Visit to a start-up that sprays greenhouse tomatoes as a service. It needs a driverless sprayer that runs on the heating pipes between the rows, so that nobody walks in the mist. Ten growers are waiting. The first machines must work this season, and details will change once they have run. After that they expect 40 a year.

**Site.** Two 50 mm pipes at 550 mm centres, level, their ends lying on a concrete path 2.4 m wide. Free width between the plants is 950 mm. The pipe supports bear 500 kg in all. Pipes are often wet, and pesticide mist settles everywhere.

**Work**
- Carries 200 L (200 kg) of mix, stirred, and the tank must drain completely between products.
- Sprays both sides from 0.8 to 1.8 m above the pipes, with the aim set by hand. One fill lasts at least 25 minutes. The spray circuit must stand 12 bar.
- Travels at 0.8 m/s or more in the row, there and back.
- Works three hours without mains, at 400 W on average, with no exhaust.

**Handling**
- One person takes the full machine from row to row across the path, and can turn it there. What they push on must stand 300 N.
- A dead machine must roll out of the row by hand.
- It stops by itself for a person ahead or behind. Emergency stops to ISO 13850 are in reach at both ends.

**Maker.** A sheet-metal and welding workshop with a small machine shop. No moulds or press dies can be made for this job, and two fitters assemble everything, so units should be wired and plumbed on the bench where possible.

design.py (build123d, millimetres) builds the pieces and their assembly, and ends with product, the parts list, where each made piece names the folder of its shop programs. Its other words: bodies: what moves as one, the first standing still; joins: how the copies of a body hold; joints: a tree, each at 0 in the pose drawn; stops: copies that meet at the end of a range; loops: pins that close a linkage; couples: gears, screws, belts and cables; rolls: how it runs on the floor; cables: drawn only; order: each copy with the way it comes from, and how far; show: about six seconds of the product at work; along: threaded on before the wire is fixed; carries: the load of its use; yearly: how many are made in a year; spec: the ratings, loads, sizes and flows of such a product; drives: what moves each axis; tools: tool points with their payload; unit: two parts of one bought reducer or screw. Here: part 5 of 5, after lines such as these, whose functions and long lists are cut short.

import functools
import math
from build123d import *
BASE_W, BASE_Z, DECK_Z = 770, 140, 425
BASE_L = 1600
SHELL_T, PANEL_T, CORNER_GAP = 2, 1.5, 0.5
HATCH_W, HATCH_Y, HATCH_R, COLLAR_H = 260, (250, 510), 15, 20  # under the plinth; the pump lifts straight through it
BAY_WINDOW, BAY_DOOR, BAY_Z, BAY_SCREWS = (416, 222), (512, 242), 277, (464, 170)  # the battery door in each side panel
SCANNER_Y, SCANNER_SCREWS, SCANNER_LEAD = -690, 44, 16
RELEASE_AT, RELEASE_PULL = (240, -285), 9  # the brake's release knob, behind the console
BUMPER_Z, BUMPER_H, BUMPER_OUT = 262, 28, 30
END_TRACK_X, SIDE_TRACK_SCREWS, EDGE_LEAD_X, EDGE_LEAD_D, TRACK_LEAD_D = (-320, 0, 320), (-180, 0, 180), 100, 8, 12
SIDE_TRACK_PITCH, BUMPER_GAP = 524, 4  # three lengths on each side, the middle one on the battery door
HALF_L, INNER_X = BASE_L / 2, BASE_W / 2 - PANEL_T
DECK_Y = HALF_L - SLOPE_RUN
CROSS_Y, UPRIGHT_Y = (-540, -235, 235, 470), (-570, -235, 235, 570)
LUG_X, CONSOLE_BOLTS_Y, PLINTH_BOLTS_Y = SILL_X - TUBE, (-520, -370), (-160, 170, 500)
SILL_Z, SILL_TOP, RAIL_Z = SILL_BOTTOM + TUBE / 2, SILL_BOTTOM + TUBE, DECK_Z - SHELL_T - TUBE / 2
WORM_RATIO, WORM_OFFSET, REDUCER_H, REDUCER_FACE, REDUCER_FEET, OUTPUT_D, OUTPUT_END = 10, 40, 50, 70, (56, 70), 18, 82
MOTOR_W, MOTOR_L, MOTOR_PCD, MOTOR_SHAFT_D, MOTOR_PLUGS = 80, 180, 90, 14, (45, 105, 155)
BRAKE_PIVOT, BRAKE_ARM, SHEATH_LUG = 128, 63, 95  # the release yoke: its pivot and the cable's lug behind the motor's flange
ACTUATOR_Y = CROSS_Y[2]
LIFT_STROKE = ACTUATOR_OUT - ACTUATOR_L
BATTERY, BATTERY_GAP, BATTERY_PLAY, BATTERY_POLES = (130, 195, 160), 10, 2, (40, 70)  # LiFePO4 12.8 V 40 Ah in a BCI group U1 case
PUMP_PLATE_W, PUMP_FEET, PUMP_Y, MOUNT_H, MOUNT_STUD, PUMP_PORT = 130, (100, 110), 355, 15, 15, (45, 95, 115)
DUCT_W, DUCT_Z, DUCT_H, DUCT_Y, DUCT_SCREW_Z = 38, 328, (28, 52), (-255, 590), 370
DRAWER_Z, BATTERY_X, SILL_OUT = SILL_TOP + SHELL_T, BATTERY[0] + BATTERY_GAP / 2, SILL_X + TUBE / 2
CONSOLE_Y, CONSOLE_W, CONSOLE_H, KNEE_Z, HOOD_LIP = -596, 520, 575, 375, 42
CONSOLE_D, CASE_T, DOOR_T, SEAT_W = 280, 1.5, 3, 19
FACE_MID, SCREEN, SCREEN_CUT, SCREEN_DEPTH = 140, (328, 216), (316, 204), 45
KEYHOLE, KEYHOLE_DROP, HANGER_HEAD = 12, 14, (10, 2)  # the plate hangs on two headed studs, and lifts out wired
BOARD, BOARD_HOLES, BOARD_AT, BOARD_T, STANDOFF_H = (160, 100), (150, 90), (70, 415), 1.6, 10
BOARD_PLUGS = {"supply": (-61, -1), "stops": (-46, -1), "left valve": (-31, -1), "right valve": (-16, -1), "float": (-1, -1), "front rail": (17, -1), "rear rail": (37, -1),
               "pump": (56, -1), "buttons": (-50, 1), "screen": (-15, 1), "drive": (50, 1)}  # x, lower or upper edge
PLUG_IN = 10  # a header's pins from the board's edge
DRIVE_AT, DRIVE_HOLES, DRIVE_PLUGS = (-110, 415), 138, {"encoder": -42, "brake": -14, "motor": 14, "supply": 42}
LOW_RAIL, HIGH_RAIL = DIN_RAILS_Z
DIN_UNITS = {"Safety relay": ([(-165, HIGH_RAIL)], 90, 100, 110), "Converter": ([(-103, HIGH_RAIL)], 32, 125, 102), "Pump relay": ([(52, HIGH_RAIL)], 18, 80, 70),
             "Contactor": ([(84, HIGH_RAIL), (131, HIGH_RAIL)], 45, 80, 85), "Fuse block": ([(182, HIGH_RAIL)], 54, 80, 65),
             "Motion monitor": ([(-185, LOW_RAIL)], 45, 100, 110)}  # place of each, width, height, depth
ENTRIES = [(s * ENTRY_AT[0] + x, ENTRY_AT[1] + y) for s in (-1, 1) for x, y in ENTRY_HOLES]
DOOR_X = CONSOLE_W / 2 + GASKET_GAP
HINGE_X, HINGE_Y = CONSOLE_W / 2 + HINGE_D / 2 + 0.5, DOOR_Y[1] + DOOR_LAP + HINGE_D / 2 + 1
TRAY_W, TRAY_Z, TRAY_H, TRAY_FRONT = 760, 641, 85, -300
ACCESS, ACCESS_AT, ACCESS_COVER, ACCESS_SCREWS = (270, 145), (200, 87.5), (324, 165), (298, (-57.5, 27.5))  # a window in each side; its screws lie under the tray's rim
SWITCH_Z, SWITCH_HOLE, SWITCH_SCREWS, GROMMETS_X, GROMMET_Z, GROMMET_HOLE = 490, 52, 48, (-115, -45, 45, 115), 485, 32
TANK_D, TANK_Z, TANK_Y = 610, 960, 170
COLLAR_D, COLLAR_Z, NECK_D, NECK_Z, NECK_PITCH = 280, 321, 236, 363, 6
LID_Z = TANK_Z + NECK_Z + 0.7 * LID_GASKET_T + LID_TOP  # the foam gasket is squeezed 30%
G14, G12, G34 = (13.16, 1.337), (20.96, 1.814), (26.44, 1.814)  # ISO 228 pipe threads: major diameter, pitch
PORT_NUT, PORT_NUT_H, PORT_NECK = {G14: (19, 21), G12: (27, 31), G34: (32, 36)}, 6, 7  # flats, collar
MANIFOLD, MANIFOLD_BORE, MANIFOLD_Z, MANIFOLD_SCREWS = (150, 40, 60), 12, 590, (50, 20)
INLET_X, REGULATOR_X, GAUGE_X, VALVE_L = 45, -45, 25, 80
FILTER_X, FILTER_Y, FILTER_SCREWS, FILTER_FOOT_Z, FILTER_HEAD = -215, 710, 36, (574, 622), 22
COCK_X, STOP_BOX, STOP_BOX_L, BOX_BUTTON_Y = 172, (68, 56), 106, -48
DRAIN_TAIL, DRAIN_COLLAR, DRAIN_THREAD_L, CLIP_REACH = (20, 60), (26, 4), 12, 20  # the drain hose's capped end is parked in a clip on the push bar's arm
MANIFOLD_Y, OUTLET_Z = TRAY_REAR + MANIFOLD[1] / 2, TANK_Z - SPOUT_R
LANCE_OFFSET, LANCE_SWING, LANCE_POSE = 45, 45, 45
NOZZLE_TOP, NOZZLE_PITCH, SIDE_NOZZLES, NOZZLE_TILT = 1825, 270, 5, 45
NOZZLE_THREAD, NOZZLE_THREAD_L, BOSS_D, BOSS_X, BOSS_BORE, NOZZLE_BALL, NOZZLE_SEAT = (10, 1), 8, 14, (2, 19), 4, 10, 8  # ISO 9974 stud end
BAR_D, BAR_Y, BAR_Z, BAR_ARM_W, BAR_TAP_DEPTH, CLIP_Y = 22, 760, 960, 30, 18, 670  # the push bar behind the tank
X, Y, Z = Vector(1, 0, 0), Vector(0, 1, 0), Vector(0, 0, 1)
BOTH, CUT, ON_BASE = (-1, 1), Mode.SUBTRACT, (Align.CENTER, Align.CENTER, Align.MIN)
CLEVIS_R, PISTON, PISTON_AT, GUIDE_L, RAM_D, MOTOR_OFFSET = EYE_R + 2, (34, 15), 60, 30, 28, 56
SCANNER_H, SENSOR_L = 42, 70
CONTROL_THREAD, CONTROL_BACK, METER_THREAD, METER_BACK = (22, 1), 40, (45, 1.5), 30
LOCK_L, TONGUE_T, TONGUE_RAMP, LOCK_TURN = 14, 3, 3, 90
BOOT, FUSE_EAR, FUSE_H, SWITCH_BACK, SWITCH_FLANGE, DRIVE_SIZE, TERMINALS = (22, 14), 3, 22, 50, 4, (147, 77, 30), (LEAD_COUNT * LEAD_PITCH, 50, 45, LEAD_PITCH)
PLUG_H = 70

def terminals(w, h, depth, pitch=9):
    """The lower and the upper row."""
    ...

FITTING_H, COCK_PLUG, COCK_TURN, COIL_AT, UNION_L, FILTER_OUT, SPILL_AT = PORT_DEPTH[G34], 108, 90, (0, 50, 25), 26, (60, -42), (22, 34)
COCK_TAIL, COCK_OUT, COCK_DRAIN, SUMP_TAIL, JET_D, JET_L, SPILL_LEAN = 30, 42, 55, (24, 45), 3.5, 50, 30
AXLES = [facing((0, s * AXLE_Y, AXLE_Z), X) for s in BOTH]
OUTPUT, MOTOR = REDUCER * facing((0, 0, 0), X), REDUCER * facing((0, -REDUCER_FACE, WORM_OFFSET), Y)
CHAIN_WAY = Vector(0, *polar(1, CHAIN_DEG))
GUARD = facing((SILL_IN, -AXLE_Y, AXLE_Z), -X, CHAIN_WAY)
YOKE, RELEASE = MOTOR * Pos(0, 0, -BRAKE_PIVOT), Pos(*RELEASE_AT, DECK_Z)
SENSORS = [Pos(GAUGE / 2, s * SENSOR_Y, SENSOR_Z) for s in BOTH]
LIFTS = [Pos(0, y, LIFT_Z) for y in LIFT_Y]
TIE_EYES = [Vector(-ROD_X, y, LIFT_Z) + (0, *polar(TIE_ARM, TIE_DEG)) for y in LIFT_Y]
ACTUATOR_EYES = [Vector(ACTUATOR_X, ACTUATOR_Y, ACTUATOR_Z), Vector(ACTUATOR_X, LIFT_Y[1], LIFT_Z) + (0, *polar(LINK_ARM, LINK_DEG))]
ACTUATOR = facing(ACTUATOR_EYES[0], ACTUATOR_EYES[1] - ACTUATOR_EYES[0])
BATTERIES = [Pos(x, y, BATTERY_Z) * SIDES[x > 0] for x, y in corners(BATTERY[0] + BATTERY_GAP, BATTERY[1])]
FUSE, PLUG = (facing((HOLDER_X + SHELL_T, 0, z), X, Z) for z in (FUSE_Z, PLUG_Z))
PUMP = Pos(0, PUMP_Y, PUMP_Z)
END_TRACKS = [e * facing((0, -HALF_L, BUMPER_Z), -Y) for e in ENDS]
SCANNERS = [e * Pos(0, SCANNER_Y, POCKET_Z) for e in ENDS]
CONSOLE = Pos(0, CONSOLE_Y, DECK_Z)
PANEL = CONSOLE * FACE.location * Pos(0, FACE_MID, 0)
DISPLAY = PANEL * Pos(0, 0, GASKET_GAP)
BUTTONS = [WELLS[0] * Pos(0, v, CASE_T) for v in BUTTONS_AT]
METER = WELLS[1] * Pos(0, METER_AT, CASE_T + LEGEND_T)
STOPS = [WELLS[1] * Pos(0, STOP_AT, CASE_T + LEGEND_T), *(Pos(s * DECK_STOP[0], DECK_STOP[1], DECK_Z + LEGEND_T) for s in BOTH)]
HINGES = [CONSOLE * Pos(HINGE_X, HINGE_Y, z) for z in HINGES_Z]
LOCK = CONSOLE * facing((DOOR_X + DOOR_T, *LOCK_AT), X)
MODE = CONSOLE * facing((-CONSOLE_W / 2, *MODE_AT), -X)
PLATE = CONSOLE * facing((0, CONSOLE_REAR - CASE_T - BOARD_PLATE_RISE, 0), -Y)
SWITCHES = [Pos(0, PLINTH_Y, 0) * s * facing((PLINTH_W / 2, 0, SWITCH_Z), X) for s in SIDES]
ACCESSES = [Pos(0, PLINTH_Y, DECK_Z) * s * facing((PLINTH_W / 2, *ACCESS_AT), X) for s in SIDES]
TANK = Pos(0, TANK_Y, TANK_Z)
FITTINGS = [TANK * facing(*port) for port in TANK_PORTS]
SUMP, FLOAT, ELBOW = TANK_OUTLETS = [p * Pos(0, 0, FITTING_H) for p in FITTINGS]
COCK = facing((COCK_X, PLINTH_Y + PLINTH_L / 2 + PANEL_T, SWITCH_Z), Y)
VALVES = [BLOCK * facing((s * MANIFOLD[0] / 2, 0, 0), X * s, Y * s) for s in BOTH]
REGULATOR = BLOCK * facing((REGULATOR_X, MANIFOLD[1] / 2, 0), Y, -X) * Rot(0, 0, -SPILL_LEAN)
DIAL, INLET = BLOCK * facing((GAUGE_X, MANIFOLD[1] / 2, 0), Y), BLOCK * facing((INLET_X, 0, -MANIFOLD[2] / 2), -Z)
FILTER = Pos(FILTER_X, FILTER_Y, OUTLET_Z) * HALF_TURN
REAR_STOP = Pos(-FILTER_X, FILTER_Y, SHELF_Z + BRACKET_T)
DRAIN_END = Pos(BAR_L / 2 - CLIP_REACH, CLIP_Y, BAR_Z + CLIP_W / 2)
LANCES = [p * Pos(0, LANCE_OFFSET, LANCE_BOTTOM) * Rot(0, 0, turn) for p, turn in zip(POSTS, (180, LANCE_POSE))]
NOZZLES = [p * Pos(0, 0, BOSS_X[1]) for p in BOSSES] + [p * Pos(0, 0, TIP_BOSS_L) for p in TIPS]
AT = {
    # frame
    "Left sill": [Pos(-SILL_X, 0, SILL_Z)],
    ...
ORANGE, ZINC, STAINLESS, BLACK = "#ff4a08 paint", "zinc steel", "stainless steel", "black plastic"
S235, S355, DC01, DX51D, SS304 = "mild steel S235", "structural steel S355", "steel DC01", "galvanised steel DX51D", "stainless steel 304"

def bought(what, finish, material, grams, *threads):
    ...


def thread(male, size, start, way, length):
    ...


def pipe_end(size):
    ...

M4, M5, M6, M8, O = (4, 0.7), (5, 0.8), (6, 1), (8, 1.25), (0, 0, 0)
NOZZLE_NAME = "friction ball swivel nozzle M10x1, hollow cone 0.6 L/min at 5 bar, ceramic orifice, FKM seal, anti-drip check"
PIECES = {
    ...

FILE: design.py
    "Solenoid valve": bought("solenoid valve G1/2, 24 V 8 W, 16 bar, normally shut, FKM seals, with hose union", STAINLESS, "stainless steel 316", 520, *pipe_end(G12)),
    "Regulator": bought("spill pressure regulator G1/4, 2 to 10 bar", "brass", "brass CW617N", 330, *pipe_end(G14)),
    "Pressure gauge": bought("pressure gauge 63 mm, 16 bar, G1/4 at the back", STAINLESS, SS304, 180, *pipe_end(G14)),
    "Inlet union": bought("hose union G1/4 with cap nut, for hose 9 x 13", STAINLESS, "stainless steel 316", 50, *pipe_end(G14)),
    "Lance union": bought("compression union, 12 mm tube to hose 9 x 13", STAINLESS, "stainless steel 316", 60),
    "Nozzle socket": bought(NOZZLE_NAME, STAINLESS, "stainless steel 316", 11, thread(True, NOZZLE_THREAD, O, -Z, NOZZLE_THREAD_L)),
    "Nozzle tip": bought(NOZZLE_NAME, "dark grey plastic", "acetal (POM)", 1),
}


# ---------------------------------------------------------------- copies by name and place
def spot(copy):
    name, _, number = copy.rpartition("-")
    return AT[name][int(number) - 1]


def every(*names):
    return [f"{name}-{k + 1}" for name in names for k in range(len(AT[name]))]


def toward(way, *names):
    """The copies on one side of the robot's middle."""
    return [c for c in every(*names) if spot(c).position.dot(way) > 0]


def nearest(copy, *names):
    return min(every(*names), key=lambda c: (spot(c).position - spot(copy).position).length)


def belonging(host, *names):
    """The copies that lie nearer to host than to any other of its kind."""
    return [c for c in every(*names) if nearest(c, host.rpartition("-")[0]) == host]


def joined(how, name, *hosts):
    return [[c, nearest(c, *hosts), how] for c in every(name)]


def point(place, *local):
    return (place * Pos(*local)).position if local else place.position


def axis(place, local=Z):
    return point(place, *local) - place.position


SILLS = ("Left sill", "Right sill")
JOINS = [
    # the frame is MIG welded
    *([f"Cross tube-{k + 1}", c, "weld"] for k in range(len(CROSS_Y)) for c in every(*SILLS)),
    *([f"Cross tube-{k}", c, "weld"] for k in (5, 6) for c in every("Top rail")),
    *(j for name in ("Upright", "Bearing pad", "Lift pad", "End plate") for j in joined("weld", name, *SILLS)),
    *joined("weld", "Upright", "Top rail"), *joined("weld", "Deck lug", "Top rail"),
    *([plate, f"Cross tube-{k}", "weld"] for plate, pair in (("Motor plate-1", (1, 2)), ("Pump plate-1", (3, 4)), ("Actuator lug-1", (3, 4))) for k in pair),
    *(j for name in ("Lift fork", "Pivot fork", "Fork cheek", "Tie arm", "Link arm") for j in joined("weld", name, "Lift shaft")), *joined("weld", "Fork cheek", "Lift fork", "Pivot fork"),
    *joined("weld", "Post foot", "Boom post"), *joined("weld", "Clamp block", "Boom post"), *joined("weld", "Bar arm", "Boom post"), *joined("weld", "Bracket gusset", "Filter bracket"),
    # sheet is TIG welded and dressed
    *(j for name in ("Nose", "Sensor pocket", "Hatch collar") for j in joined("weld", name, "Deck")), *([f"Sensor pocket-{k}", f"Nose-{k}", "weld"] for k in (1, 2)),
    ["Hatch collar-1", "Hatch collar-2", "weld"], ["Console back-1", "Console body-1", "weld"], *joined("weld", "Saddle band", "Tank saddle"),
    *(j for name in ("Hood cheek", "Button well", "Meter well", "Well cheek") for j in joined("weld", name, "Console hood")), *joined("weld", "Well cheek", "Button well", "Meter well"),
    *joined("weld", "Hinge pin", "Console body"), *joined("weld", "Hinge cap", "Service door"), *joined("weld", "Tank saddle", "Tank tray"), *joined("weld", "Corner plate", "Tank tray"),
    *joined("weld", "Strap beam", "Tank tray"),
    *([end, side, "weld"] for end in every("Plinth front", "Plinth rear") for side in every("Plinth side")),
    *joined("weld", "Strap stud", "Tank strap"), *joined("weld", "Nozzle boss", "Lance"), *joined("weld", "Tip boss", "Lance"), *joined("weld", "Lance stop", "Lance"),
    *joined("weld", "Tank fitting", "Tank"),  # spin welded
    *(j for name, host in (("Beam stud", "End beam"), ("Beam clinch nut", "End beam"), ("Deck clinch nut", "Deck"), ("Hood clinch nut", "Console body"),
                           ("Plate stud", "Console back"), ("Plate hanger", "Console back"), ("Panel clinch nut", "Side panel"), ("Drawer stud", "Battery drawer"),
                           ("Plate clinch nut", "Electrical plate"), ("Board stand-off", "Electrical plate"), ("Plinth clinch nut", "Plinth side"), ("Access clinch nut", "Plinth side"),
                           ("Tray clinch nut", "Tank tray"), ("Runner stud", "Battery tray"), ("Shaft plug", "Lift shaft"), ("Post plug", "Boom post")) for j in joined("press", name, host)),
    *([c, host, "press"] for host, way in (("Nose-1", -Y), ("Nose-2", Y)) for c in toward(way, "Nose clinch nut")),
    *joined("press", "Square plug", "Top rail"), *joined("press", "Beam plug", "Strap beam"),
    *([c, host, "press"] for host, way in (("Battery holder-1", -X), ("Battery holder-2", X)) for c in toward(way, "Holder stud")),
    *joined("press", "Stop pin", "Clamp block"),  # a slotted pin, 4.4 across before it is driven in
    ["Screen glass-1", "Screen case-1", "glue"], ["Meter dial-1", "Meter case-1", "glue"],  # closed units, as sold
    ["Filler sieve-1", "Tank-1", "rests"],
    *joined("crimp", "Lance union", "Lance"),  # a cutting ring under a nut, which can be undone
    *joined("snap", "Safety edge", "End track"), *joined("snap", "Door bumper", "Side track"), *joined("snap", "Grommet", "Plinth rear"), *joined("snap", "Lead grommet", "End beam"), ["Vent valve-1", "Tank lid-1", "snap"],
    ["Sump grommet-1", "Tank tray-1", "snap"], ["Drain tail-1", "Drain clip-1", "snap"],
    *([c, nearest(c, "Mounting rail"), "snap"] for c in every("Terminal strip", *DIN_UNITS)),
    # self-adhesive
    ["Stop plate-1", "Meter well-1", "glue"], *joined("glue", "Deck stop plate", "Deck"), *joined("glue", "Battery pad", "Battery drawer"), *([f"Holder pad-{k}", f"Battery holder-{k}", "glue"] for k in (1, 2)),
    *([f"Battery divider-{k}", f"Battery-{k + 2}", "glue"] for k in (1, 2)),
    *(j for name in ("Hood gasket", "Door gasket") for j in joined("glue", name, "Console body")), ["Lap gasket-1", "Console body-1", "glue"], ["Lap gasket-2", "Console back-1", "glue"],
    ["Screen gasket-1", "Console hood-1", "glue"],
    *joined("glue", "Saddle liner", "Saddle band"),
]

# ---------------------------------------------------------------- bodies and joints
ON_AXLE = ("Axle", "Bearing ring", "Bearing set screw", "Axle spacer", "Wheel key", "Wheel hub", "Rail wheel", "Hub screw", "Floor wheel", "Axle cap", "Axle washer", "Axle bolt")
ON_LIFT = ("Lift shaft", "Shaft plug", "Lift fork", "Pivot fork", "Fork cheek", "Tie arm", "Link arm", "Lift wheel bolt", "Lift wheel nut")
ON_LANCE = ("Lance", "Lance stop", "Lance union", "Nozzle boss", "Tip boss", "Nozzle socket")
BOOMS = {"left lance": -X, "right lance": X}
FORK_WHEELS = {c.lower().replace("-", " "): c for c in every("Lift wheel", "Pivot wheel")}
BODIES = {
    "chassis": [],
    "drive axle": toward(-Y, *ON_AXLE) + ["Axle sprocket-1", "Axle key-1", "Sprocket set screw-1"],
    "idler axle": toward(Y, *ON_AXLE),
    "reducer output": ["Reducer output-1", "Drive sprocket-1", "Output key-1", "Sprocket set screw-2"],
    "motor rotor": ["Motor rotor-1", "Motor key-1", "Reducer worm-1"],
    "brake yoke": ["Brake yoke-1"],
    "brake release": ["Release knob-1"],
    "lift actuator": ["Actuator case-1", "Actuator pin-1", "Pin clip-3"],
    "lift": ["Actuator rod-1", "Actuator pin-2", "Pin clip-4"],
    "tie rod": ["Tie rod-1", "Lift pin-1", "Lift pin-2", "Pin clip-1", "Pin clip-2"],
    "front lift shaft": toward(-Y, *ON_LIFT),
    "rear lift shaft": toward(Y, *ON_LIFT),
    **{name: [c] for name, c in FORK_WHEELS.items()},
    **{name: toward(way, *ON_LANCE) for name, way in BOOMS.items()},
    **{f"nozzle {k + 1}": [c] for k, c in enumerate(every("Nozzle tip"))},
    "lid": every("Tank lid", "Vent valve"),  # its gasket stays in it too, sprung behind the thread
    "cock": ["Cock plug-1"],
    "door": every("Service door", "Hinge cap", "Lock housing") + ["Control nut-4"],
    "lock": every("Lock plug", "Lock tongue", "Lock screw"),
}


def joint(name, at, way, on="chassis", kind="hinge", **more):
    return {"name": name, "type": kind, "on": on, "moves": name, "at": at, "axis": way, **more}


def stops(name, ends, *between):
    return [{"joint": name, "at": end, "between": list(between)} for end in ends]


TRAY_CORNER = Vector(TRAY_W / 2 - HINGE_X, TRAY_FRONT - CONSOLE_Y - HINGE_Y)
DOOR_OPEN = round(90 + math.degrees(math.atan2(TRAY_CORNER.Y, TRAY_CORNER.X) + math.asin((HINGE_X - DOOR_X - DOOR_T) / TRAY_CORNER.length)), 1)
LANCE_RANGES = [[-LANCE_SWING - pose, LANCE_SWING - pose] for pose in (0, LANCE_POSE)]
JOINTS = [
    joint("drive axle", point(AXLES[0]), X),
    joint("idler axle", point(AXLES[1]), X),
    joint("reducer output", point(OUTPUT), X),
    joint("motor rotor", point(MOTOR), Y),
    joint("brake yoke", point(YOKE), -X),
    joint("brake release", point(RELEASE), Z, kind="slide", range=[0, RELEASE_PULL], holds_by=["Release housing-1", "Release knob-1"]),
    joint("lift actuator", ACTUATOR_EYES[0], X),
    joint("lift", ACTUATOR_EYES[1], axis(ACTUATOR), "lift actuator", kind="slide", range=[0, LIFT_STROKE]),
    joint("front lift shaft", point(LIFTS[0]), -X),
    joint("rear lift shaft", point(LIFTS[1]), -X),
    joint("tie rod", TIE_EYES[1], X, "rear lift shaft"),
    *(joint(name, point(spot(c)), Z, "front lift shaft" if point(spot(c)).Y < 0 else "rear lift shaft") for name, c in FORK_WHEELS.items()),
    *(joint(name, point(LANCES[k]), Z, range=LANCE_RANGES[k], holds_by=[f"Clamp cap-{2 * k + 1}", f"Lance-{k + 1}"]) for k, name in enumerate(BOOMS)),
    *(joint(f"nozzle {k + 1}", point(p), axis(p), list(BOOMS)[point(p).X > 0], kind="ball", range=[-NOZZLE_TILT, NOZZLE_TILT], holds_by=[f"Nozzle socket-{k + 1}", f"Nozzle tip-{k + 1}"])
      for k, p in enumerate(AT["Nozzle tip"])),
    joint("lid", (0, TANK_Y, LID_Z), Z, kind="screw", range=[0, 2160], pitch=NECK_PITCH, comes_out=True),
    joint("cock", point(COCK, 0, 0, COCK_PLUG), axis(COCK), range=[-COCK_TURN, COCK_TURN], holds_by=["Cock body-1", "Cock plug-1"]),
    joint("door", point(HINGES[0]), Z, range=[0, DOOR_OPEN], after={"lock": LOCK_TURN}),
    joint("lock", point(LOCK), X, "door", range=[0, LOCK_TURN], holds_by=["Lock housing-1", "Lock plug-1"]),
]
STOP_LIST = [
    *stops("lift", (0, LIFT_STROKE), "Actuator rod-1", "Actuator case-1"),
    *stops("brake release", (0, RELEASE_PULL), "Release knob-1", "Release housing-1"),
    *(s for k, name in enumerate(BOOMS) for s in stops(name, LANCE_RANGES[k], f"Lance stop-{k + 1}", f"Stop pin-{k + 1}")),
    *(s for k in range(len(NOZZLES)) for way in ("tilt", "lean") for s in stops(f"nozzle {k + 1}.{way}", (-NOZZLE_TILT, NOZZLE_TILT), f"Nozzle tip-{k + 1}", f"Nozzle socket-{k + 1}")),
    *stops("cock", (-COCK_TURN, COCK_TURN), "Cock plug-1", "Cock body-1"),
    *stops("lock", (0, LOCK_TURN), "Lock plug-1", "Lock housing-1"),
    *stops("door", [0], "Service door-1", "Door gasket-1"),
    *stops("door", [DOOR_OPEN], "Service door-1", "Tank tray-1"),
]


# ---------------------------------------------------------------- order of assembly
def put(copies, way=None, travel=150, **more):
    copies = [copies] if isinstance(copies, str) else list(copies)
    return [{"put": copies, **({"from": way, "travel": travel} if way else {}), **more}]


def each(copies, way, travel=150):
    return [step for c in copies for step in put(c, way, travel)]


def along(copies, travel=40, sign=1):
    """Screws, nuts and the like go in along their own axes; those that point alike, in one step."""
    steps = {}
    for c in copies:
        steps.setdefault(tuple(round(v * sign, 4) + 0.0 for v in axis(spot(c))), []).append(c)
    return [step for way, some in steps.items() for step in put(some, way, travel)]


def fit(*names, travel=40, sign=1):
    return [step for name in names for step in along(every(name), travel, sign)]


def group(name, *steps):
    return [{"group": name, "steps": [step for some in steps for step in some]}]


def sided(names, travel, way=X):
    """From outside, on both sides."""
    return [step for s in BOTH for step in put(toward(way * s, *names), way * s, travel)]


def wheel_steps(k):
    hub = f"Wheel hub-{k}"
    return group(f"rail wheel {k}", put(hub), along([f"Rail wheel-{k}"], 90), along(belonging(hub, "Hub screw")))


def axle_steps(n, first, way_in):
    """first: what goes on between the bearings."""
    steps = []
    for k, way in ((2 * n - 1, -X), (2 * n, X)):
        steps += put([f"Pillow block-{k}", f"Bearing ring-{k}"], way, 240) + along([f"Bearing set screw-{k}"]) + put(f"Axle spacer-{k}", way, 170)
        steps += put(f"Wheel key-{k}", Y, 30) + put(f"@rail wheel {k}", way, 170) + put(f"Floor wheel-{k}", way, 90) + along([f"Axle cap-{k}"]) + along([f"Axle washer-{k}"]) + along([f"Axle bolt-{k}"])
    return wheel_steps(2 * n - 1) + wheel_steps(2 * n) + group(f"axle {n}", put(f"Axle-{n}"), first, steps) + put(f"@axle {n}", way_in, 180)


def lift_steps(n, way):
    arms = each(toward(way, "Tie arm"), -X, 220) + each(toward(way, "Link arm"), X, 220)
    cheeks = toward(way, "Fork cheek")
    pivot = put(cheeks[4], -X, 280) + put(cheeks[5], X, 280) + put(f"Pivot fork-{n}", Y, 60)
    forks = put(cheeks[1], -X, 90) + put(cheeks[2], X, 90) + put(toward(way, "Lift fork"), Y, 60) + put(cheeks[0], -X, 30) + put(cheeks[3], X, 30)
    wheels = forks + put(toward(way, "Lift wheel", "Pivot wheel"), Y, 110) + along(toward(way, "Lift wheel bolt"), 70) + along(toward(way, "Lift wheel nut"))
    return group(f"lift shaft {n}", put(f"Lift shaft-{n}"), pivot, arms, wheels, along(toward(way, "Shaft plug")))


def boom_steps(n, way):
    post = group(f"post {n}", put(f"Boom post-{n}"), put(f"Post foot-{n}", -Z, 110), each(toward(way, "Clamp block"), Z, 680), put(f"Bar arm-{n}", -way, 30),
                 put(f"Stop pin-{n}", Z, 30), put(f"Post plug-{n}", Z, 30))
    nozzles = [step for c in toward(way, "Nozzle socket") for step in put([c, c.replace("socket", "tip")], axis(spot(c)), 25)]
    lance = group(f"lance {n}", put(f"Lance-{n}"), put(f"Lance stop-{n}", -Z, 220), along(toward(way, "Nozzle boss", "Tip boss")), nozzles, put(f"Lance union-{n}", -Z, 40))
    return (post + lance + put(f"@post {n}", Z, 110) + along(toward(way, "Post washer")) + along(toward(way, "Post screw")) + put(f"@lance {n}", path=[Z * 8, Y * 60])
            + put(toward(way, "Clamp cap"), Y, 40) + along(toward(way, "Clamp screw")))


def port_steps(copy, size, travel=60):
    """Lock nut, back-up ring and O-ring go on the fitting first, the rings over its thread onto the neck."""
    (nut, back_up, seal), way = (nearest(copy, f"{size} {name}") for name in ("port nut", "back-up", "seal")), axis(spot(copy))
    return group(f"fitting {copy}", put(copy), put(nut, -way, 100), put(back_up, in_place="opened"), put(seal, -way, 100)) + put(f"@fitting {copy}", way, travel)


def bay_door_steps(n, way):
    door = f"Battery door-{n}"
    return (group(f"battery door {n}", put(door), put(f"Side track-{4 + n}", way, 40), put(belonging(f"Side track-{4 + n}", "Track screw"), way, 40), put(f"Door bumper-{n}", Y, BAY_DOOR[0] + 20))
            + put(f"@battery door {n}", way, 60))


UP_THE_SLOPE = axis(PANEL)
# Screws in tapped holes get medium threadlocker; all nuts on studs and bolts are lock nuts.
ORDER = [
    # weld the frame
    *put("Left sill-1"), *put(every("Cross tube")[:4], X), *put("Right sill-1", X), *put(every("Motor plate", "Pump plate", "Actuator lug"), Z),
    *put(every("Bearing pad", "Lift pad"), -Z), *sided(["End plate"], 40, Y), *put(every("Upright"), Z),
    *put(every("Top rail"), Z), *put(every("Cross tube")[4:], Z), *put(every("Deck lug"), Z), *fit("Square plug"),
    # running gear and drive
    *axle_steps(1, put("Axle key-1", Y, 30) + put("Axle sprocket-1", X, 260) + along(["Sprocket set screw-1"]) + put("Chain guard-1", X, 260), -CHAIN_WAY), *axle_steps(2, [], -Z),
    *fit("Bearing washer", "Bearing bolt", travel=50), *put(every("Guard screw"), path=[-X * 70, -Z * 120]),
    *group("motor", put(every("Motor case", "Motor rotor", "Brake yoke")), put("Motor key-1", X, 30)),
    *group("gearmotor", put(every("Reducer case", "Reducer worm", "Reducer output")), put("@motor", -Y, 60), fit("Motor screw"),
           put("Output key-1", Y, 30), put("Drive sprocket-1", X, 60), along(["Sprocket set screw-2"])),
    *put("@gearmotor", path=[-X * 60, Z * 30, Y * 45, Z * 250]), *fit("Reducer washer", "Reducer screw"), *put("Chain-1", in_place="opened"),
    *(step for c, s in zip(every("Guard cover"), (1, -1)) for step in put(c, path=[axis(GUARD, Y) * s * 13, -CHAIN_WAY * 330])), *put(every("Cover screw"), path=[-X * 115, -Z * 200]),
    # duct, battery bay and pump
    *put("Cable duct-1", X, 60), *fit("Duct screw"), *group("runners", put("Battery tray-1"), fit("Runner stud", sign=-1)), *put("@runners", path=[Z * 36, X * 620]),
    *put("Drawer keeper-1", -X, 120), *along(toward(-X, "Keeper screw")), *fit("Pump mount", "Mount nut"), *put("Pump-1", Z, 240), *fit("Pump screw"),
    # transfer lift and rail sensors
    *lift_steps(1, -Y), *lift_steps(2, Y), *put(every("Half block")[:4], -Z), *put(["@lift shaft 1", "@lift shaft 2"], -Z, 160), *put(every("Half block")[4:], -Z),
    *fit("Block sleeve", "Block cover", "Block screw", travel=60), *put("Tie rod-1", Y, BASE_L), *fit("Lift pin", sign=-1), *put(every("Pin clip")[:2], -Y, 18),
    *put(every("Actuator case", "Actuator rod"), path=[Z * 45, -X * 45, -Y * 20, Z * 230]), *fit("Actuator pin", sign=-1, travel=36), *put(every("Pin clip")[2:], -Y, 18),
    *put(every("Sensor bracket"), X, 60), *fit("Bracket screw"), *put(every("Rail sensor"), -Z, 90), *fit("Sensor nut", travel=60),
    # the battery pack is built and linked on the bench, and carried in by its two handles; the stops make its drawer captive
    *group("plain holder", put("Battery holder-1"), put("Holder pad-1", -Z, 20), along(toward(-X, "Holder stud"), sign=-1), along(["Drawer handle-1"]), along(toward(-X, "Fuse nut"))),
    *group("fused holder", put("Battery holder-2"), put("Holder pad-2", -Z, 20), along(toward(X, "Holder stud"), sign=-1), along(["Drawer handle-2"]), fit("Main fuse", "Battery plug"),
           along(toward(X, "Fuse nut"))),
    *group("battery pack", put("Battery drawer-1"), fit("Drawer stud", sign=-1), put(every("Battery pad"), Z, 180),
           *(put(f"Battery-{k}", Z, 200) + group(f"battery {k}", put(f"Battery-{k + 2}"), put(f"Battery divider-{k}", -X, 30)) + put(f"@battery {k}", Z, 200) for k in (1, 2)),
           put("@plain holder", -X, 40), put("@fused holder", X, 40), fit("Holder nut")),
    *put("@battery pack", X, 600), *put("Drawer keeper-2", path=[X * 15, Z * 8, X * 300]), *along(toward(X, "Keeper screw")), *sided(["Drawer stop"], 30, Y), *fit("Runner nut"),
    # covers
    *(step for n, way in ((1, -Y), (2, Y)) for step in group(f"beam {n}", put(f"End beam-{n}"), along(toward(way, "Beam stud"), sign=-1), along(toward(way, "Beam clinch nut")),
                                                              along(toward(way, "Lead grommet"), sign=-1))
      + put(f"@beam {n}", way, 60)), *fit("Beam nut"),
    *group("shell", put("Deck-1"), put("Nose-1", -Y, 240), put("Nose-2", Y, 240), put(every("Sensor pocket"), -Z), each(every("Hatch collar"), Z, 40), fit("Deck clinch nut", "Nose clinch nut"),
           *(put([f"Scanner base-{k}", f"Scanner head-{k}"], Z) for k in (1, 2)), fit("Scanner screw"), put(every("Release housing", "Release knob"), Z, 60), fit("Deck stop plate"),
           put(every("Stop body", "Stop mushroom")[1::3], Z, 60), put(every("Stop body", "Stop mushroom")[2::3], Z, 60), along(every("Control nut")[5:8], 50)),
    *put("@shell", Z, 250),
    *(step for n, way in ((1, -X), (2, X)) for step in group(f"side {n}", put(f"Side panel-{n}"), along(toward(way, "Panel clinch nut"))) + put(f"@side {n}", way, 60)),
    *fit("Side washer", "Side screw", "End track"), *along(every("Side track")[:4]), *along(every("Track screw")[:-6]), *sided(["Safety edge"], HALF_L - SIDE_TRACK_PITCH / 2 + 20, Y),
    *bay_door_steps(1, -X), *bay_door_steps(2, X), *fit("Door screw"),
    # console
    *group("door", put("Service door-1"), put(every("Hinge cap"), Y, 30)),
    *group("cabinet", put("Console body-1"), fit("Hood clinch nut", travel=320), put("Console back-1", Y, 320),
           put(every("Hinge pin"), X, 40), fit("Plate stud", sign=-1), fit("Plate hanger"), put("Door gasket-1", X, 30), put("@door", path=[Z * 22, X * 40]),
           put(every("Hood gasket"), Z, 30), fit("Lap gasket", "Hood spacer", "Entry frame", "Entry screw"),
           put(every("Lock housing", "Lock plug"), X, 40), along(["Control nut-4"]), put("Lock tongue-1", -X, 30), fit("Lock screw"),
           fit("Mode switch", travel=60), along(["Control nut-9"], 50)),
    *put("@cabinet", Z, 60), *fit("Console washer", "Console bolt"),
    *group("electrics", put("Electrical plate-1"), fit("Plate clinch nut"), fit("Board stand-off", sign=-1), put(every("Mounting rail", "Servo drive"), -Y, 40), fit("Plate screw"),
           put(every("Terminal strip", *DIN_UNITS), -Y, 40), fit("Controller board", "Board screw")),
    *put("@electrics", path=[Z * KEYHOLE_DROP, -Y * 14, Z * 520]), *fit("Plate nut"),
    *group("hood", put("Console hood-1"), put(every("Button well", "Meter well"), -UP_THE_SLOPE, 60), put(every("Well cheek"), -UP_THE_SLOPE, 60),
           sided(["Hood cheek"], 30), fit("Stop plate", "Push button", travel=90),
           put(["Stop body-1", "Stop mushroom-1"], UP_THE_SLOPE, 90), put(every("Meter case", "Meter dial"), UP_THE_SLOPE, 90),
           along(every("Control nut")[:3] + ["Control nut-5", "Meter nut-1"], 50), fit("Screen gasket"), put(every("Screen case", "Screen glass"), UP_THE_SLOPE, 60),
           fit("Screen clamp", sign=-1, travel=60), fit("Screen screw"), fit("Jack screw", travel=60)),
    *put("@hood", Z, 260), *fit("Hood screw"),
    # plinth, tray and tank
    *group("plinth", put(every("Plinth side")), *(put(toward(X * s, "Plinth clinch nut"), path=[-Z * 15, X * -s * 80]) for s in BOTH), fit("Access clinch nut"),
           put("Plinth front-1", -Y, 40), put("Plinth rear-1", Y, 40), fit("Grommet", sign=-1)),
    *put("@plinth", Z, 60), *fit("Plinth washer", "Plinth bolt"), *fit("Charging socket", "Isolator", travel=70), *along(every("Switch screw")[:8]), *fit("Socket cap"),
    *group("tray", put("Tank tray-1"), put(every("Tank saddle"), Z, 40), fit("Saddle band"), fit("Tray clinch nut"), put(every("Corner plate", "Strap beam"), -Z, 30),
           fit("Beam plug", travel=20), fit("Saddle liner", "Sump grommet")),
    *put("@tray", Z, 110), *fit("Tray screw"),
    *boom_steps(1, -X), *boom_steps(2, X),
    *group("manifold", put("Manifold-1"), *(port_steps(c, "Valve") for c in every("Solenoid valve")), port_steps("Inlet union-1", "Small")),
    *put("@manifold", Y, 25), *fit("Manifold washer", "Manifold screw", travel=55), *port_steps("Regulator-1", "Small"), *port_steps("Pressure gauge-1", "Small"),
    *group("stop bracket", put("Filter bracket-2"), put(every("Bracket gusset"), Y - Z, 40)), *put("Filter bracket-1", Y, 40), *put("@stop bracket", Y, 40),
    *along(every("Filter screw")[:4]), *put("Suction filter-1", Y, 80), *along(every("Filter screw")[4:]),
    *put(every("Stop box", "Box mushroom", "Box button"), Z, 40), *fit("Box screw"),
    *group("lid", put("Tank lid-1"), fit("Vent valve")),
    *group("tank", put("Tank-1"), fit("Tank fitting"), *(port_steps(c, "Tank", 110) for c in every("Sump elbow", "Float switch", "Return elbow")),
           put("Filler sieve-1", Z, 200), fit("Lid gasket"), put("@lid", Z, 60)),
    # the sump's hose goes down with the tank, and is joined to the cock through the plinth's right window
    *put("@tank", Z, 120), *put(every("Cock body", "Cock plug"), Y, 60), *along(every("Switch screw")[8:], 70),
    *(step for n in (1, 2) for step in group(f"strap {n}", put(f"Tank strap-{n}"), *(put(f"Strap stud-{2 * n + k}", X * (2 * k + 1), 30) for k in (-1, 0))) + put(f"@strap {n}", Z, 700)),
    *fit("Strap washer", "Strap nut", travel=110), *put("Push bar-1", Y, 40), *fit("Bar screw"),

    *fit("Drain clip", "Clip screw"), *put(every("Drain tail", "Drain cap"), -X, 30),
    *(step for c, p in zip(every("Plinth cover"), ACCESSES)
      for step in put(c, path=[-Z * 20, axis(p) * 200], turn={"at": point(p, 0, ACCESS_COVER[1] / 2, 35), "axis": axis(p, X), "angle": -60})),
    *fit("Access screw"),
]

# ---------------------------------------------------------------- cables and hoses
BEND = 3.5  # diameters
GREY, RED, POWER, HOSE = "grey plastic", "red plastic", "black rubber", "#d8dde0 plastic"


def cable(d, finish, *corner_list, start="chassis", end="chassis"):
    """Straight runs, their corners rounded."""
    p = [Vector(c) for c in corner_list]
    ways = [(b - a).normalized() for a, b in zip(p, p[1:])]
    marks = [(p[0], ways[0])]
    for corner, a, b in zip(p[1:], ways, ways[1:]):
        cut = BEND * d * math.tan(math.radians(a.get_angle(b)) / 2)
        marks += [m for m in ((corner - a * cut, a), (corner + b * cut, b)) if (m[0] - marks[-1][0]).length > 1]
    return {"d": d, "finish": finish, "through": [[start, *marks[0]], *(["chassis", *m] for m in marks[1:]), [end, p[-1], ways[-1]]]}


FIELD = ("left stop", "front scanner", "rear scanner", "brake", "encoder", "motor", "left valve", "right valve", "float", "lift signal",
         "rear rail", "front rail", "rear stop", "rear edge", "pump", "lift", "supply", "front edge", "release", "right stop")
LOOM_Z, PLINTH_IN_Y, PLUG_OUT = 362, HATCH_Y[1] - 20, 30
LANES = {"supply": (-171, 9), "pump": (-159, 6), "lift": (-149, 6), "left valve": (-175, 19), "float": (-169, 19), "right valve": (-163, 19), "rear stop": (-156, 15), "rear edge": (-149, 14),
         "rear scanner": (-172, 26), "lift signal": (-156, 22)}  # in the duct: x, height


def field(name, d, finish, *corner_list):
    """From a device, under the deck, through its own grommet to its own plug on the terminal strip."""
    k = FIELD.index(name)
    entry, plug = point(CONSOLE, *ENTRIES[k], 0), point(PLATE, *(terminals(*TERMINALS)[0][k] + Y * LOW_RAIL))
    return cable(d, finish, *corner_list, (entry.X, entry.Y, LOOM_Z), (entry.X, entry.Y, plug.Z), plug)


def ducted(name, y, dropped=True):
    """Down into the duct at y, and along it."""
    x, z = LANES[name][0], DUCT_Z + LANES[name][1]
    return [*([(x, y, LOOM_Z + 12), (x, y - 90, z)] if dropped else [(x, y, z)]), (x, DUCT_Y[0] - 15, z), (ENTRIES[FIELD.index(name)][0], DUCT_Y[0] - 105, z + 22)]


def through_plinth(name, x, rise, y):
    """In at a grommet, and down through the deck's hatch."""
    return [(x, y, GROMMET_Z + rise), (x, PLINTH_IN_Y - rise, GROMMET_Z + rise), (x, PLINTH_IN_Y - rise, LOOM_Z + 30), *ducted(name, PLINTH_IN_Y - 30 - rise)]


def valve_lead(name, place, x):
    coil = point(place, *COIL_AT) + Y * 16
    return field(name, 5, GREY, coil, coil + Y * 34, (x, coil.Y + 34, GROMMET_Z + 60), *through_plinth(name, x, -6, coil.Y + 34))


def motor_lead(name, d, z):
    plug = point(MOTOR, -MOTOR_W / 2 - 14, 0, -z)
    return field(name, d, POWER, plug, (ENTRIES[FIELD.index(name)][0], plug.Y, plug.Z))


def lift_lead(name, d, finish, z):
    """From the actuator's motor, ahead of the pump."""
    start, y = point(ACTUATOR, -32, -MOTOR_OFFSET, z), ACTUATOR_Y + z / 2 - 25
    lead = field(name, d, finish, start, start - X * 25, (40, y, start.Z), *ducted(name, y))
    lead["through"][0][0] = "lift actuator"
    return lead


def terminal(unit, row, k, copy=0):
    """A wire's end, on the electrical plate."""
    size, at = (TERMINALS, (0, LOW_RAIL)) if unit == "strip" else (DIN_UNITS[unit][1:], DIN_UNITS[unit][0][copy])
    return [terminals(*size)[row][k] + at]


def strip(name):
    return terminal("strip", 1, FIELD.index(name))


def socket(at, edge, deep=0):
    return [Vector(at) - Y * edge * deep, Vector(at) + Y * edge * PLUG_OUT]


def board(name):
    x, edge = BOARD_PLUGS[name]
    return socket((BOARD_AT[0] + x, BOARD_AT[1] + edge * BOARD[1] / 2, STANDOFF_H + 3), edge, PLUG_IN)


def drive(name=None):
    edge = -1 if name else 1
    return socket((DRIVE_AT[0] + DRIVE_PLUGS.get(name, 0), DRIVE_AT[1] + edge * DRIVE_SIZE[1] / 2, 15), edge)


def wire(d, finish, a, b, lane):
    """Out from the plate to its lane, upright, across, and in again."""
    start, end = (Vector(p[-1].X, p[-1].Y, lane) for p in (a, b))
    knee = [Vector(start.X, end.Y, lane)] if min(abs(start.X - end.X), abs(start.Y - end.Y)) > 2 * BEND * d else []
    return cable(d, finish, *(point(PLATE, *p) for p in (*a, start, *knee, end, *b[::-1])))


def panel_lead(d, place, depth, a, lane, x=0):
    """From the plate to the back of something in the hood."""
    return cable(d, GREY, *(point(PLATE, *p) for p in (*a, (a[-1].X, a[-1].Y, lane))), point(place, x, 0, -depth - 25), point(place, x, 0, -depth))


def pole(k, s):
    return point(BATTERIES[k], BATTERY_POLES[0], s * BATTERY_POLES[1], BATTERY[2] + BOOT[1] / 2)


def link(a, b):
    way = (b - a).normalized() * BOOT[0] / 2
    return cable(7, RED, a + way, b - way)


def rising(p, z):
    return p, (p.X, p.Y, z)


ISOLATOR_AT = {k: point(SWITCHES[0], u, v, -SWITCH_BACK) for k, (u, v) in {"battery": (0, -14), "charge": (14, 4), "out": (-6, 14)}.items()}
FUSE_IN, FUSE_OUT = point(FUSE, 0, 18, FUSE_H), point(FUSE, 14, -12, FUSE_H / 2)
PLUG_PLUS, PLUG_MINUS, PLUG_LEAD = point(PLUG, -12, -12, FUSE_H / 2), point(PLUG, 0, 22, 18), point(PLUG, 0, -19, PLUG_H - 18)
BOOT_OUT, RELEASE_LEAD, STOP_LEAD = X * BOOT[0] / 2, point(RELEASE, 0, -9, -30), point(REAR_STOP, -STOP_BOX[0] / 2, 20, STOP_BOX[1] / 2)
YOKE_EYE, SENSOR_LEADS = point(YOKE, 0, -BRAKE_ARM, 2), [point(p, 0, 0, SENSOR_L) for p in SENSORS]
FLOAT_LEAD, PUMP_LEAD = point(FLOAT, 0, 0, PORT_NECK + 8), point(PUMP, 0, -70, 93)
EDGE_LEADS = [point(p, EDGE_LEAD_X, 0, 5.2) for p in END_TRACKS]
SUCTION, DELIVERY = (point(PUMP, s * PUMP_PORT[0], *PUMP_PORT[1:]) for s in BOTH)
FILTER_DOWN, INLET_END = point(FILTER, FILTER_OUT[0], 0, FILTER_OUT[1]), point(INLET, 0, 0, UNION_L)
SPILL, RETURN = point(REGULATOR, 0, *SPILL_AT[::-1]), point(ELBOW, -SPILL_AT[1], 0, SPILL_AT[0])
SPILL_WAY, SUMP_END, COCK_IN, COCK_UP = axis(REGULATOR, Y), point(SUMP, 0, -SUMP_TAIL[1], SUMP_TAIL[0]), point(COCK, 0, 0, -COCK_TAIL), point(COCK, 0, -COCK_OUT, COCK_PLUG)
SOCKET_BACK, RISER_X, DRIP_Z = point(SWITCHES[1], 0, 0, -SWITCH_BACK), -90, DECK_Z + 25
DRAIN, DRAIN_FOOT = point(COCK, COCK_DRAIN, 0, COCK_PLUG), point(DRAIN_END, 0, 0, -DRAIN_TAIL[1])

# Supply rails
#   51.2 V, 40 A   four 12.8 V 40 Ah LiFePO4 batteries in series, main fuse, battery plug, isolator, fuse block; the charging socket is dead but with the isolator at charge
#   51.2 V, 30 A   fuse block, two contactors in series, servo drive (11 A rated, 22 A peak); behind the contactors a 10 A fuse each for pump (5.2 A) and lift (4.2 A)
#   24 V, 5 A      converter, fused 4 A on 51.2 V: safety relay, motion monitor, controller board, screen, scanners, valves, sensors
#   5 V, 0.5 A     regulator on the controller board
# The charger on the wall is a LiFePO4 type, 56.8 V 10 A, with no float or equalising stage. Each battery's BMS opens on a cell's voltage, on current and on temperature.
# The board reads the pack's voltage from the servo drive and starts no row under 50 V, so the robot is back on the path before a BMS opens.
# Device                          driver or input                                 cable
#   travel motor                    servo drive                                     motor, 4 x 2.5 mm2
#   its brake, shut without power   the drive's output, through monitor and relay   brake, 2 x 0.75 mm2
#   its encoder                     the drive's and the motion monitor's inputs     encoder, 4 shielded pairs
#   lift actuator                   its own driver, on RS-485                       lift, 2 x 1.5 mm2; lift signal, 4 x 0.34 mm2
#   pump                            pump relay, whose coil the board switches       pump, 2 x 1.5 mm2
#   two boom valves                 the board's low-side switches                   left and right valve, 2 x 0.75 mm2
#   rail sensors, float, buttons    the board's inputs                              front and rear rail, float, buttons (start, lift, reset), 3 x 0.34 mm2
#   four stops, two edges           safety relay                                    left, right and rear stop, front and rear edge, 4 x 0.5 mm2
#   lift button at the push bar     the board's lift input                          two more cores of the rear stop's cable
#   brake release, lift stowed      safety relay: no drive enable unless both shut  release, 2 x 0.5 mm2; lift signal
#   two scanners                    fields: motion monitor; data: the screen        front and rear scanner, 24 V, two outputs, two field inputs and data
#   auto - manual key switch        motion monitor                                  4 x 0.34 mm2
#   screen and servo drive          RS-485 with the board                           screen, drive
# A stop button or an edge drops both contactors, whose mirror contacts the relay watches, and opens the drive's enable and the brake's supply; only the reset button brings them back.
# The scanners go to the motion monitor, which reads speed and direction from the encoder and switches their fields. A stop field that is entered bars travel toward it, and no
# more: the monitor opens enable and brake, and shuts them again at standstill. Reset, lift and travel away from it stay live, whoever stands at console or push bar;
# the board shuts the boom valves meanwhile, and drives on when the field is clear.
#   speed      when                                                                     stop field, beyond the bumper   stands after (0.1 s, one axle locked, mu 0.12)
#   0.94 m/s   in the row, the 3 m warning field clear                                  1.5 m, 1.36 m                   1.10 m
#   0.25 m/s   warning field entered, last 2 m of a row, path                           0.4 m, 0.26 m                   0.10 m, well inside the rail sensors' lead
#   0.08 m/s   key at manual and the start button held; the screen sets the direction   none, the edges stay live       15 mm, within the edge's 16 of hollow
CABLES = [
    # batteries, fuse, plug, isolator and charging socket; 6 mm2
    link(pole(0, -1), pole(1, 1)), link(pole(1, -1), pole(3, 1)), link(pole(3, -1), pole(2, 1)),
    cable(7, RED, pole(2, -1) + BOOT_OUT, (FUSE_IN.X + 30, pole(2, -1).Y, pole(2, -1).Z), FUSE_IN + X * 30, FUSE_IN), cable(7, RED, FUSE_OUT, PLUG_PLUS),
    cable(7, POWER, pole(0, 1) + BOOT_OUT, pole(0, 1) + X * 70, pole(0, 1) + (130, 35, 0), (PLUG_MINUS.X, pole(0, 1).Y + 35, pole(0, 1).Z), PLUG_MINUS - Y * 50, PLUG_MINUS),
    # in the plinth each lead keeps clear of the sump and of the pump's way out, and rises to its terminal, so that drips run away from it
    cable(13, POWER, PLUG_LEAD, PLUG_LEAD + Y * 70, (150, 150, RAIL_Z - 7), (150, 235, RAIL_Z - 7), (RISER_X, 235, LOOM_Z + 6), *rising(Vector(RISER_X, 335, LOOM_Z + 6), DRIP_Z + 14),
          (RISER_X, *tuple(ISOLATOR_AT["battery"])[1:]), ISOLATOR_AT["battery"]),
    cable(8, POWER, SOCKET_BACK, SOCKET_BACK - X * 50, *((s * 70, TANK_Y - 120, DRIP_Z) for s in (1, -1)), ISOLATOR_AT["charge"] + X * 50, ISOLATOR_AT["charge"]),
    # the brake release's Bowden cable
    cable(5, POWER, *rising(point(RELEASE, 0, 0, -34), YOKE_EYE.Z), YOKE_EYE + Y * 125, YOKE_EYE, start="brake release", end="brake yoke"),
    # to the console; outside the duct each is tied to the frame
    field("supply", 13, POWER, ISOLATOR_AT["out"], ISOLATOR_AT["out"] + X * 58, *rising(Vector(RISER_X - 22, 390, ISOLATOR_AT["out"].Z - 15), LOOM_Z + 22), *ducted("supply", 200)),
    lift_lead("lift", 8, POWER, 40), lift_lead("lift signal", 5, GREY, 65),
    field("release", 5, GREY, RELEASE_LEAD, RELEASE_LEAD - Y * 40, (RELEASE_LEAD.X, RELEASE_LEAD.Y - 90, LOOM_Z)),
    *(motor_lead(name, d, z) for name, d, z in zip(("motor", "brake", "encoder"), (12, 5, 6), MOTOR_PLUGS)),
    field("pump", 8, POWER, *rising(PUMP_LEAD, LOOM_Z + 12), *ducted("pump", PUMP_LEAD.Y)),
    valve_lead("left valve", VALVES[0], GROMMETS_X[0]), valve_lead("right valve", VALVES[1], GROMMETS_X[3]),
    field("float", 5, GREY, FLOAT_LEAD, FLOAT_LEAD + Y * 55, (GROMMETS_X[3], FLOAT_LEAD.Y + 55, FLOAT_LEAD.Z), *through_plinth("float", GROMMETS_X[3], 0, FLOAT_LEAD.Y + 55)),
    field("rear stop", 5, GREY, STOP_LEAD, (GROMMETS_X[3], STOP_LEAD.Y, STOP_LEAD.Z), *through_plinth("rear stop", GROMMETS_X[3], 6, STOP_LEAD.Y)),
    field("front rail", 5, GREY, *rising(SENSOR_LEADS[0], DUCT_Z), (LUG_X - 30, -DECK_Y - 30, DUCT_Z), (LUG_X - 30, UPRIGHT_Y[0], LOOM_Z + 8), (30, UPRIGHT_Y[0], LOOM_Z + 8)),
    field("rear rail", 5, GREY, *rising(SENSOR_LEADS[1], DUCT_Z), *((SILL_OUT + 3, y, z) for y, z in ((DECK_Y - 10, RAIL_Z), (CROSS_Y[1] + 40, RAIL_Z), (CROSS_Y[1] - 30, LOOM_Z + 8), (CROSS_Y[1] - 80, LOOM_Z + 8)))),
    field("front edge", 5, GREY, EDGE_LEADS[0], *rising(EDGE_LEADS[0] + Y * 170, LOOM_Z)),
    field("rear edge", 5, GREY, EDGE_LEADS[1], EDGE_LEADS[1] - Y * 90, (-EDGE_LEAD_X, DUCT_Y[1] + 35, DUCT_Z + 14), *ducted("rear edge", DUCT_Y[1] + 35, dropped=False)),
    *(field(name, 5, GREY, *rising(point(p, 0, 0, -CONTROL_BACK), LOOM_Z)) for name, p in zip(("left stop", "right stop"), STOPS[1:])),
    field("front scanner", 6, GREY, *rising(point(SCANNERS[0], 0, SCANNER_LEAD, 0), DUCT_Z), (-55, -DECK_Y, DUCT_Z), (-90, -DECK_Y + 80, LOOM_Z)),
    field("rear scanner", 6, GREY, *rising(point(SCANNERS[1], 0, SCANNER_LEAD, 0), DUCT_Z), (-90, DUCT_Y[1] + 70, DUCT_Z), *ducted("rear scanner", DUCT_Y[1] + 45, dropped=False)),
    # in the console: power; red is plus, black minus, and grey leads have two to four cores
    wire(4, RED, strip("supply"), terminal("Fuse block", 0, 4), 85), wire(4, POWER, strip("supply"), terminal("Fuse block", 0, 5), 91),
    wire(4, RED, terminal("Fuse block", 1, 3), terminal("Contactor", 1, 3, 1), 105), wire(4, RED, terminal("Contactor", 0, 3, 1), terminal("Contactor", 0, 3), 102),
    wire(4, RED, terminal("Contactor", 1, 3), drive("supply"), 100), wire(4, POWER, terminal("Fuse block", 0, 3), drive("supply"), 106),
    wire(3, RED, terminal("Contactor", 1, 4), terminal("Fuse block", 1, 2), 92),
    wire(3, RED, terminal("Fuse block", 1, 0), terminal("Pump relay", 1, 1), 96),
    wire(3, RED, terminal("Pump relay", 0, 0), strip("pump"), 90), wire(3, POWER, terminal("Fuse block", 0, 2), strip("pump"), 96),
    wire(6, POWER, terminal("Fuse block", 0, 0), strip("lift"), 112),
    wire(5, GREY, terminal("Fuse block", 0, 1), terminal("Converter", 0, 2), 120),
    wire(4, GREY, terminal("Converter", 1, 2), board("supply"), 110),
    wire(3, GREY, terminal("Converter", 1, 0), terminal("Safety relay", 1, 2), 118),
    wire(6, POWER, strip("encoder"), drive("encoder"), 60), wire(8, POWER, strip("motor"), drive("motor"), 115),
    # safety circuit: its inputs and the brake; the monitor's inputs, and its contacts between relay and drive; both contactors' coils and mirror contacts; state; the console's stop and reset
    *(wire(3, GREY, strip(name), terminal("Safety relay", 0, 2 + k), 131 + 3 * k) for k, name in enumerate(
        ("left stop", "brake", "lift signal", "rear stop", "rear edge", "front edge", "release", "right stop"))),
    *(wire(4, GREY, strip(name), terminal("Motion monitor", 1, 4 - k), 114 + 5 * k) for k, name in enumerate(("front scanner", "rear scanner", "encoder"))),
    panel_lead(3, MODE, CONTROL_BACK, terminal("Motion monitor", 0, 0), 125),
    wire(4, GREY, terminal("Safety relay", 0, 1), terminal("Motion monitor", 1, 1), 120), wire(4, GREY, terminal("Motion monitor", 1, 0), drive("brake"), 150),
    *(wire(4, GREY, terminal("Safety relay", 1, 8 + k), terminal("Contactor", 1, 0, k), 124 + 5 * k) for k in (0, 1)),
    wire(3, GREY, terminal("Safety relay", 1, 6), board("stops"), 134),
    panel_lead(3, STOPS[0], CONTROL_BACK, terminal("Safety relay", 1, 1), 135), panel_lead(3, BUTTONS[0], CONTROL_BACK, terminal("Safety relay", 1, 0), 135),
    # signals
    *(wire(3, GREY, strip(name), board(name), 48 + 4 * k) for k, name in enumerate(("left valve", "right valve", "float", "front rail", "rear rail"))),
    wire(3, GREY, terminal("Pump relay", 1, 0), board("pump"), 80),
    wire(4, GREY, drive(), board("drive"), 45), wire(3, GREY, strip("lift signal"), drive(), 70),
    *(panel_lead(3, p, CONTROL_BACK, board("buttons"), 55) for p in BUTTONS), wire(3, GREY, strip("rear stop"), board("buttons"), 72),
    panel_lead(5, DISPLAY, SCREEN_DEPTH, board("screen"), 60, x=50),
    *(panel_lead(5, DISPLAY, SCREEN_DEPTH, strip(name), 160, x) for name, x in (("front scanner", -110), ("rear scanner", -90))),
    *(panel_lead(3, METER, METER_BACK, terminal("Fuse block", 1, 4 + k), 80, x) for k, x in enumerate((-6, 6))),
    # hoses, each under a cap nut: sump, cock, filter, pump, manifold, lances. Of the pump's 12 L/min at 5 bar the nozzles take 7.2; the rest spills through the agitator jet
    cable(20, HOSE, SUMP_END, SUMP_END + Y * 60, (COCK_X, SUMP_END.Y + 100, SUMP_END.Z - 30), COCK_IN - Y * 60, COCK_IN),  # its bow is the slack to join it at the window
    cable(20, HOSE, DRAIN, DRAIN + X * 80, DRAIN_FOOT - Z * 120, DRAIN_FOOT),  # out of its clip, the drain hose hangs over the side into a bucket
    cable(20, HOSE, *rising(COCK_UP, OUTLET_Z), (40, FILTER_Y, OUTLET_Z), point(FILTER, -60, 0, 0)),
    cable(20, HOSE, *rising(FILTER_DOWN, GROMMET_Z), (SUCTION.X, FILTER_Y, GROMMET_Z), *rising(SUCTION, GROMMET_Z)[::-1]),
    cable(13, HOSE, *rising(DELIVERY, GROMMET_Z), *rising(INLET_END, GROMMET_Z)[::-1]),
    *(cable(13, HOSE, point(valve, 0, 0, VALVE_L), *rising(point(lance, 0, 0, -UNION_L), MANIFOLD_Z)[::-1], end=name) for valve, lance, name in zip(VALVES, LANCES, BOOMS)),
    cable(12, HOSE, SPILL, SPILL + SPILL_WAY * (RETURN.Z - SPILL.Z) / SPILL_WAY.Z, RETURN),
]

product = {
    "name": "Pipe-rail greenhouse spraying robot",
    "yearly": 40,
    "pieces": PIECES,
    "bodies": BODIES,
    "joins": JOINS,
    "joints": JOINTS,
    "stops": STOP_LIST,
    "loops": [{"between": ["lift", "rear lift shaft"], "at": ACTUATOR_EYES[1], "axis": X}, {"between": ["tie rod", "front lift shaft"], "at": TIE_EYES[0], "axis": X}],
    "couples": [{"follows": "reducer output", "drive": "drive axle", "between": ["Drive sprocket-1", "Axle sprocket-1"], "belt": "Chain-1"},
                {"follows": "motor rotor", "drive": "reducer output", "ratio": WORM_RATIO, "between": ["Reducer worm-1", "Reducer output-1"], "unit": True},
                {"follows": "brake yoke", "drive": "brake release", "ratio": math.degrees(1 / BRAKE_ARM), "cable": True}],
    "rolls": {"along": Y, "wheels": [["drive axle", "Floor wheel-1", "Floor wheel-2"], ["idler axle", "Floor wheel-3", "Floor wheel-4"]], "driven_by": "drive axle"},
    # 2.5 N m x 10 x 0.78 for worm and chain; the drive's peak is held to twice that
    "drives": [{"joint": "drive axle", "by": ["Motor case-1", "Motor rotor-1"], "rated": 19, "peak": 38, "speed": 900, "brake": True},
               # the full robot asks at most 325 N m of the lift shafts as the pivot wheels touch, which is 3100 N on the rod; the screw locks itself
               {"joint": "lift", "by": ["Actuator case-1", "Actuator rod-1"], "rated": 4500, "peak": 4500, "speed": 14, "brake": True}],
    "tools": [{"on": "Tank-1", "at": point(TANK), "payload_kg": 200}],
    "carries": [{"on": every("Saddle liner"), "newtons": 2100}],
    "cables": CABLES,
    "order": ORDER,
    "show": [
        {"move": {"right lance": -LANCE_POSE, **{f"nozzle {k + 1}.tilt": -30 for k in range(len(NOZZLES))}}, "seconds": 1},
        {"move": {"drive axle": -720}, "seconds": 2},
        {"move": {"left lance": 30, "right lance": -LANCE_POSE - 30}, "seconds": 0.6},
        {"move": {"drive axle": 0}, "seconds": 2},
        {"move": {"lift": LIFT_STROKE}, "seconds": 1.2},
        {"move": {"lift": 0}, "seconds": 1},
    ],
    "spec": {
        "size": [BASE_W + 2 * (PANEL_T + BUMPER_OUT), BASE_L + 2 * BUMPER_OUT, None],
        "grams": 210000,
        "volts": 51.2, "watts": 400, "run_hours": 3,
        "loads": [{"joint": "lift", "newtons": 3100}, {"on": "Push bar-1", "newtons": 300, "way": -Y, "at": (0, BAR_Y, BAR_Z)},
                   {"joint": "drive axle", "newton_metres": 38}, {"in": "Manifold-1", "bar": 12}],
        "flows": [
            *({"of": "water", "bar": 0.1, "in": point(COCK, 0, 0, 3 - COCK_TAIL), "out": point(COCK, *end, COCK_PLUG), "open": {"cock": turn}, "shut": {"cock": -COCK_TURN}, "bore": 13}
              for end, turn in (((0, 3 - COCK_OUT), 0), ((COCK_DRAIN - 3, 0), COCK_TURN))),
            {"of": "water", "bar": 0.1, "in": point(FITTINGS[0]), "out": point(SUMP, 0, 3 - SUMP_TAIL[1], SUMP_TAIL[0]), "bore": 14},
            *({"of": "water", "bar": 8, "in": point(INLET, 0, 0, UNION_L - 3), "out": point(p, 0, 0, VALVE_L - 3), "bore": 8} for p in VALVES),
            *({"of": "water", "bar": 8, "in": point(p, 0, 0, 3 - UNION_L), "out": point(tip, 0, 0, 7), "bore": 1.5} for p, tip in zip(LANCES, AT["Nozzle tip"][-2:])),
        ],
    },
}
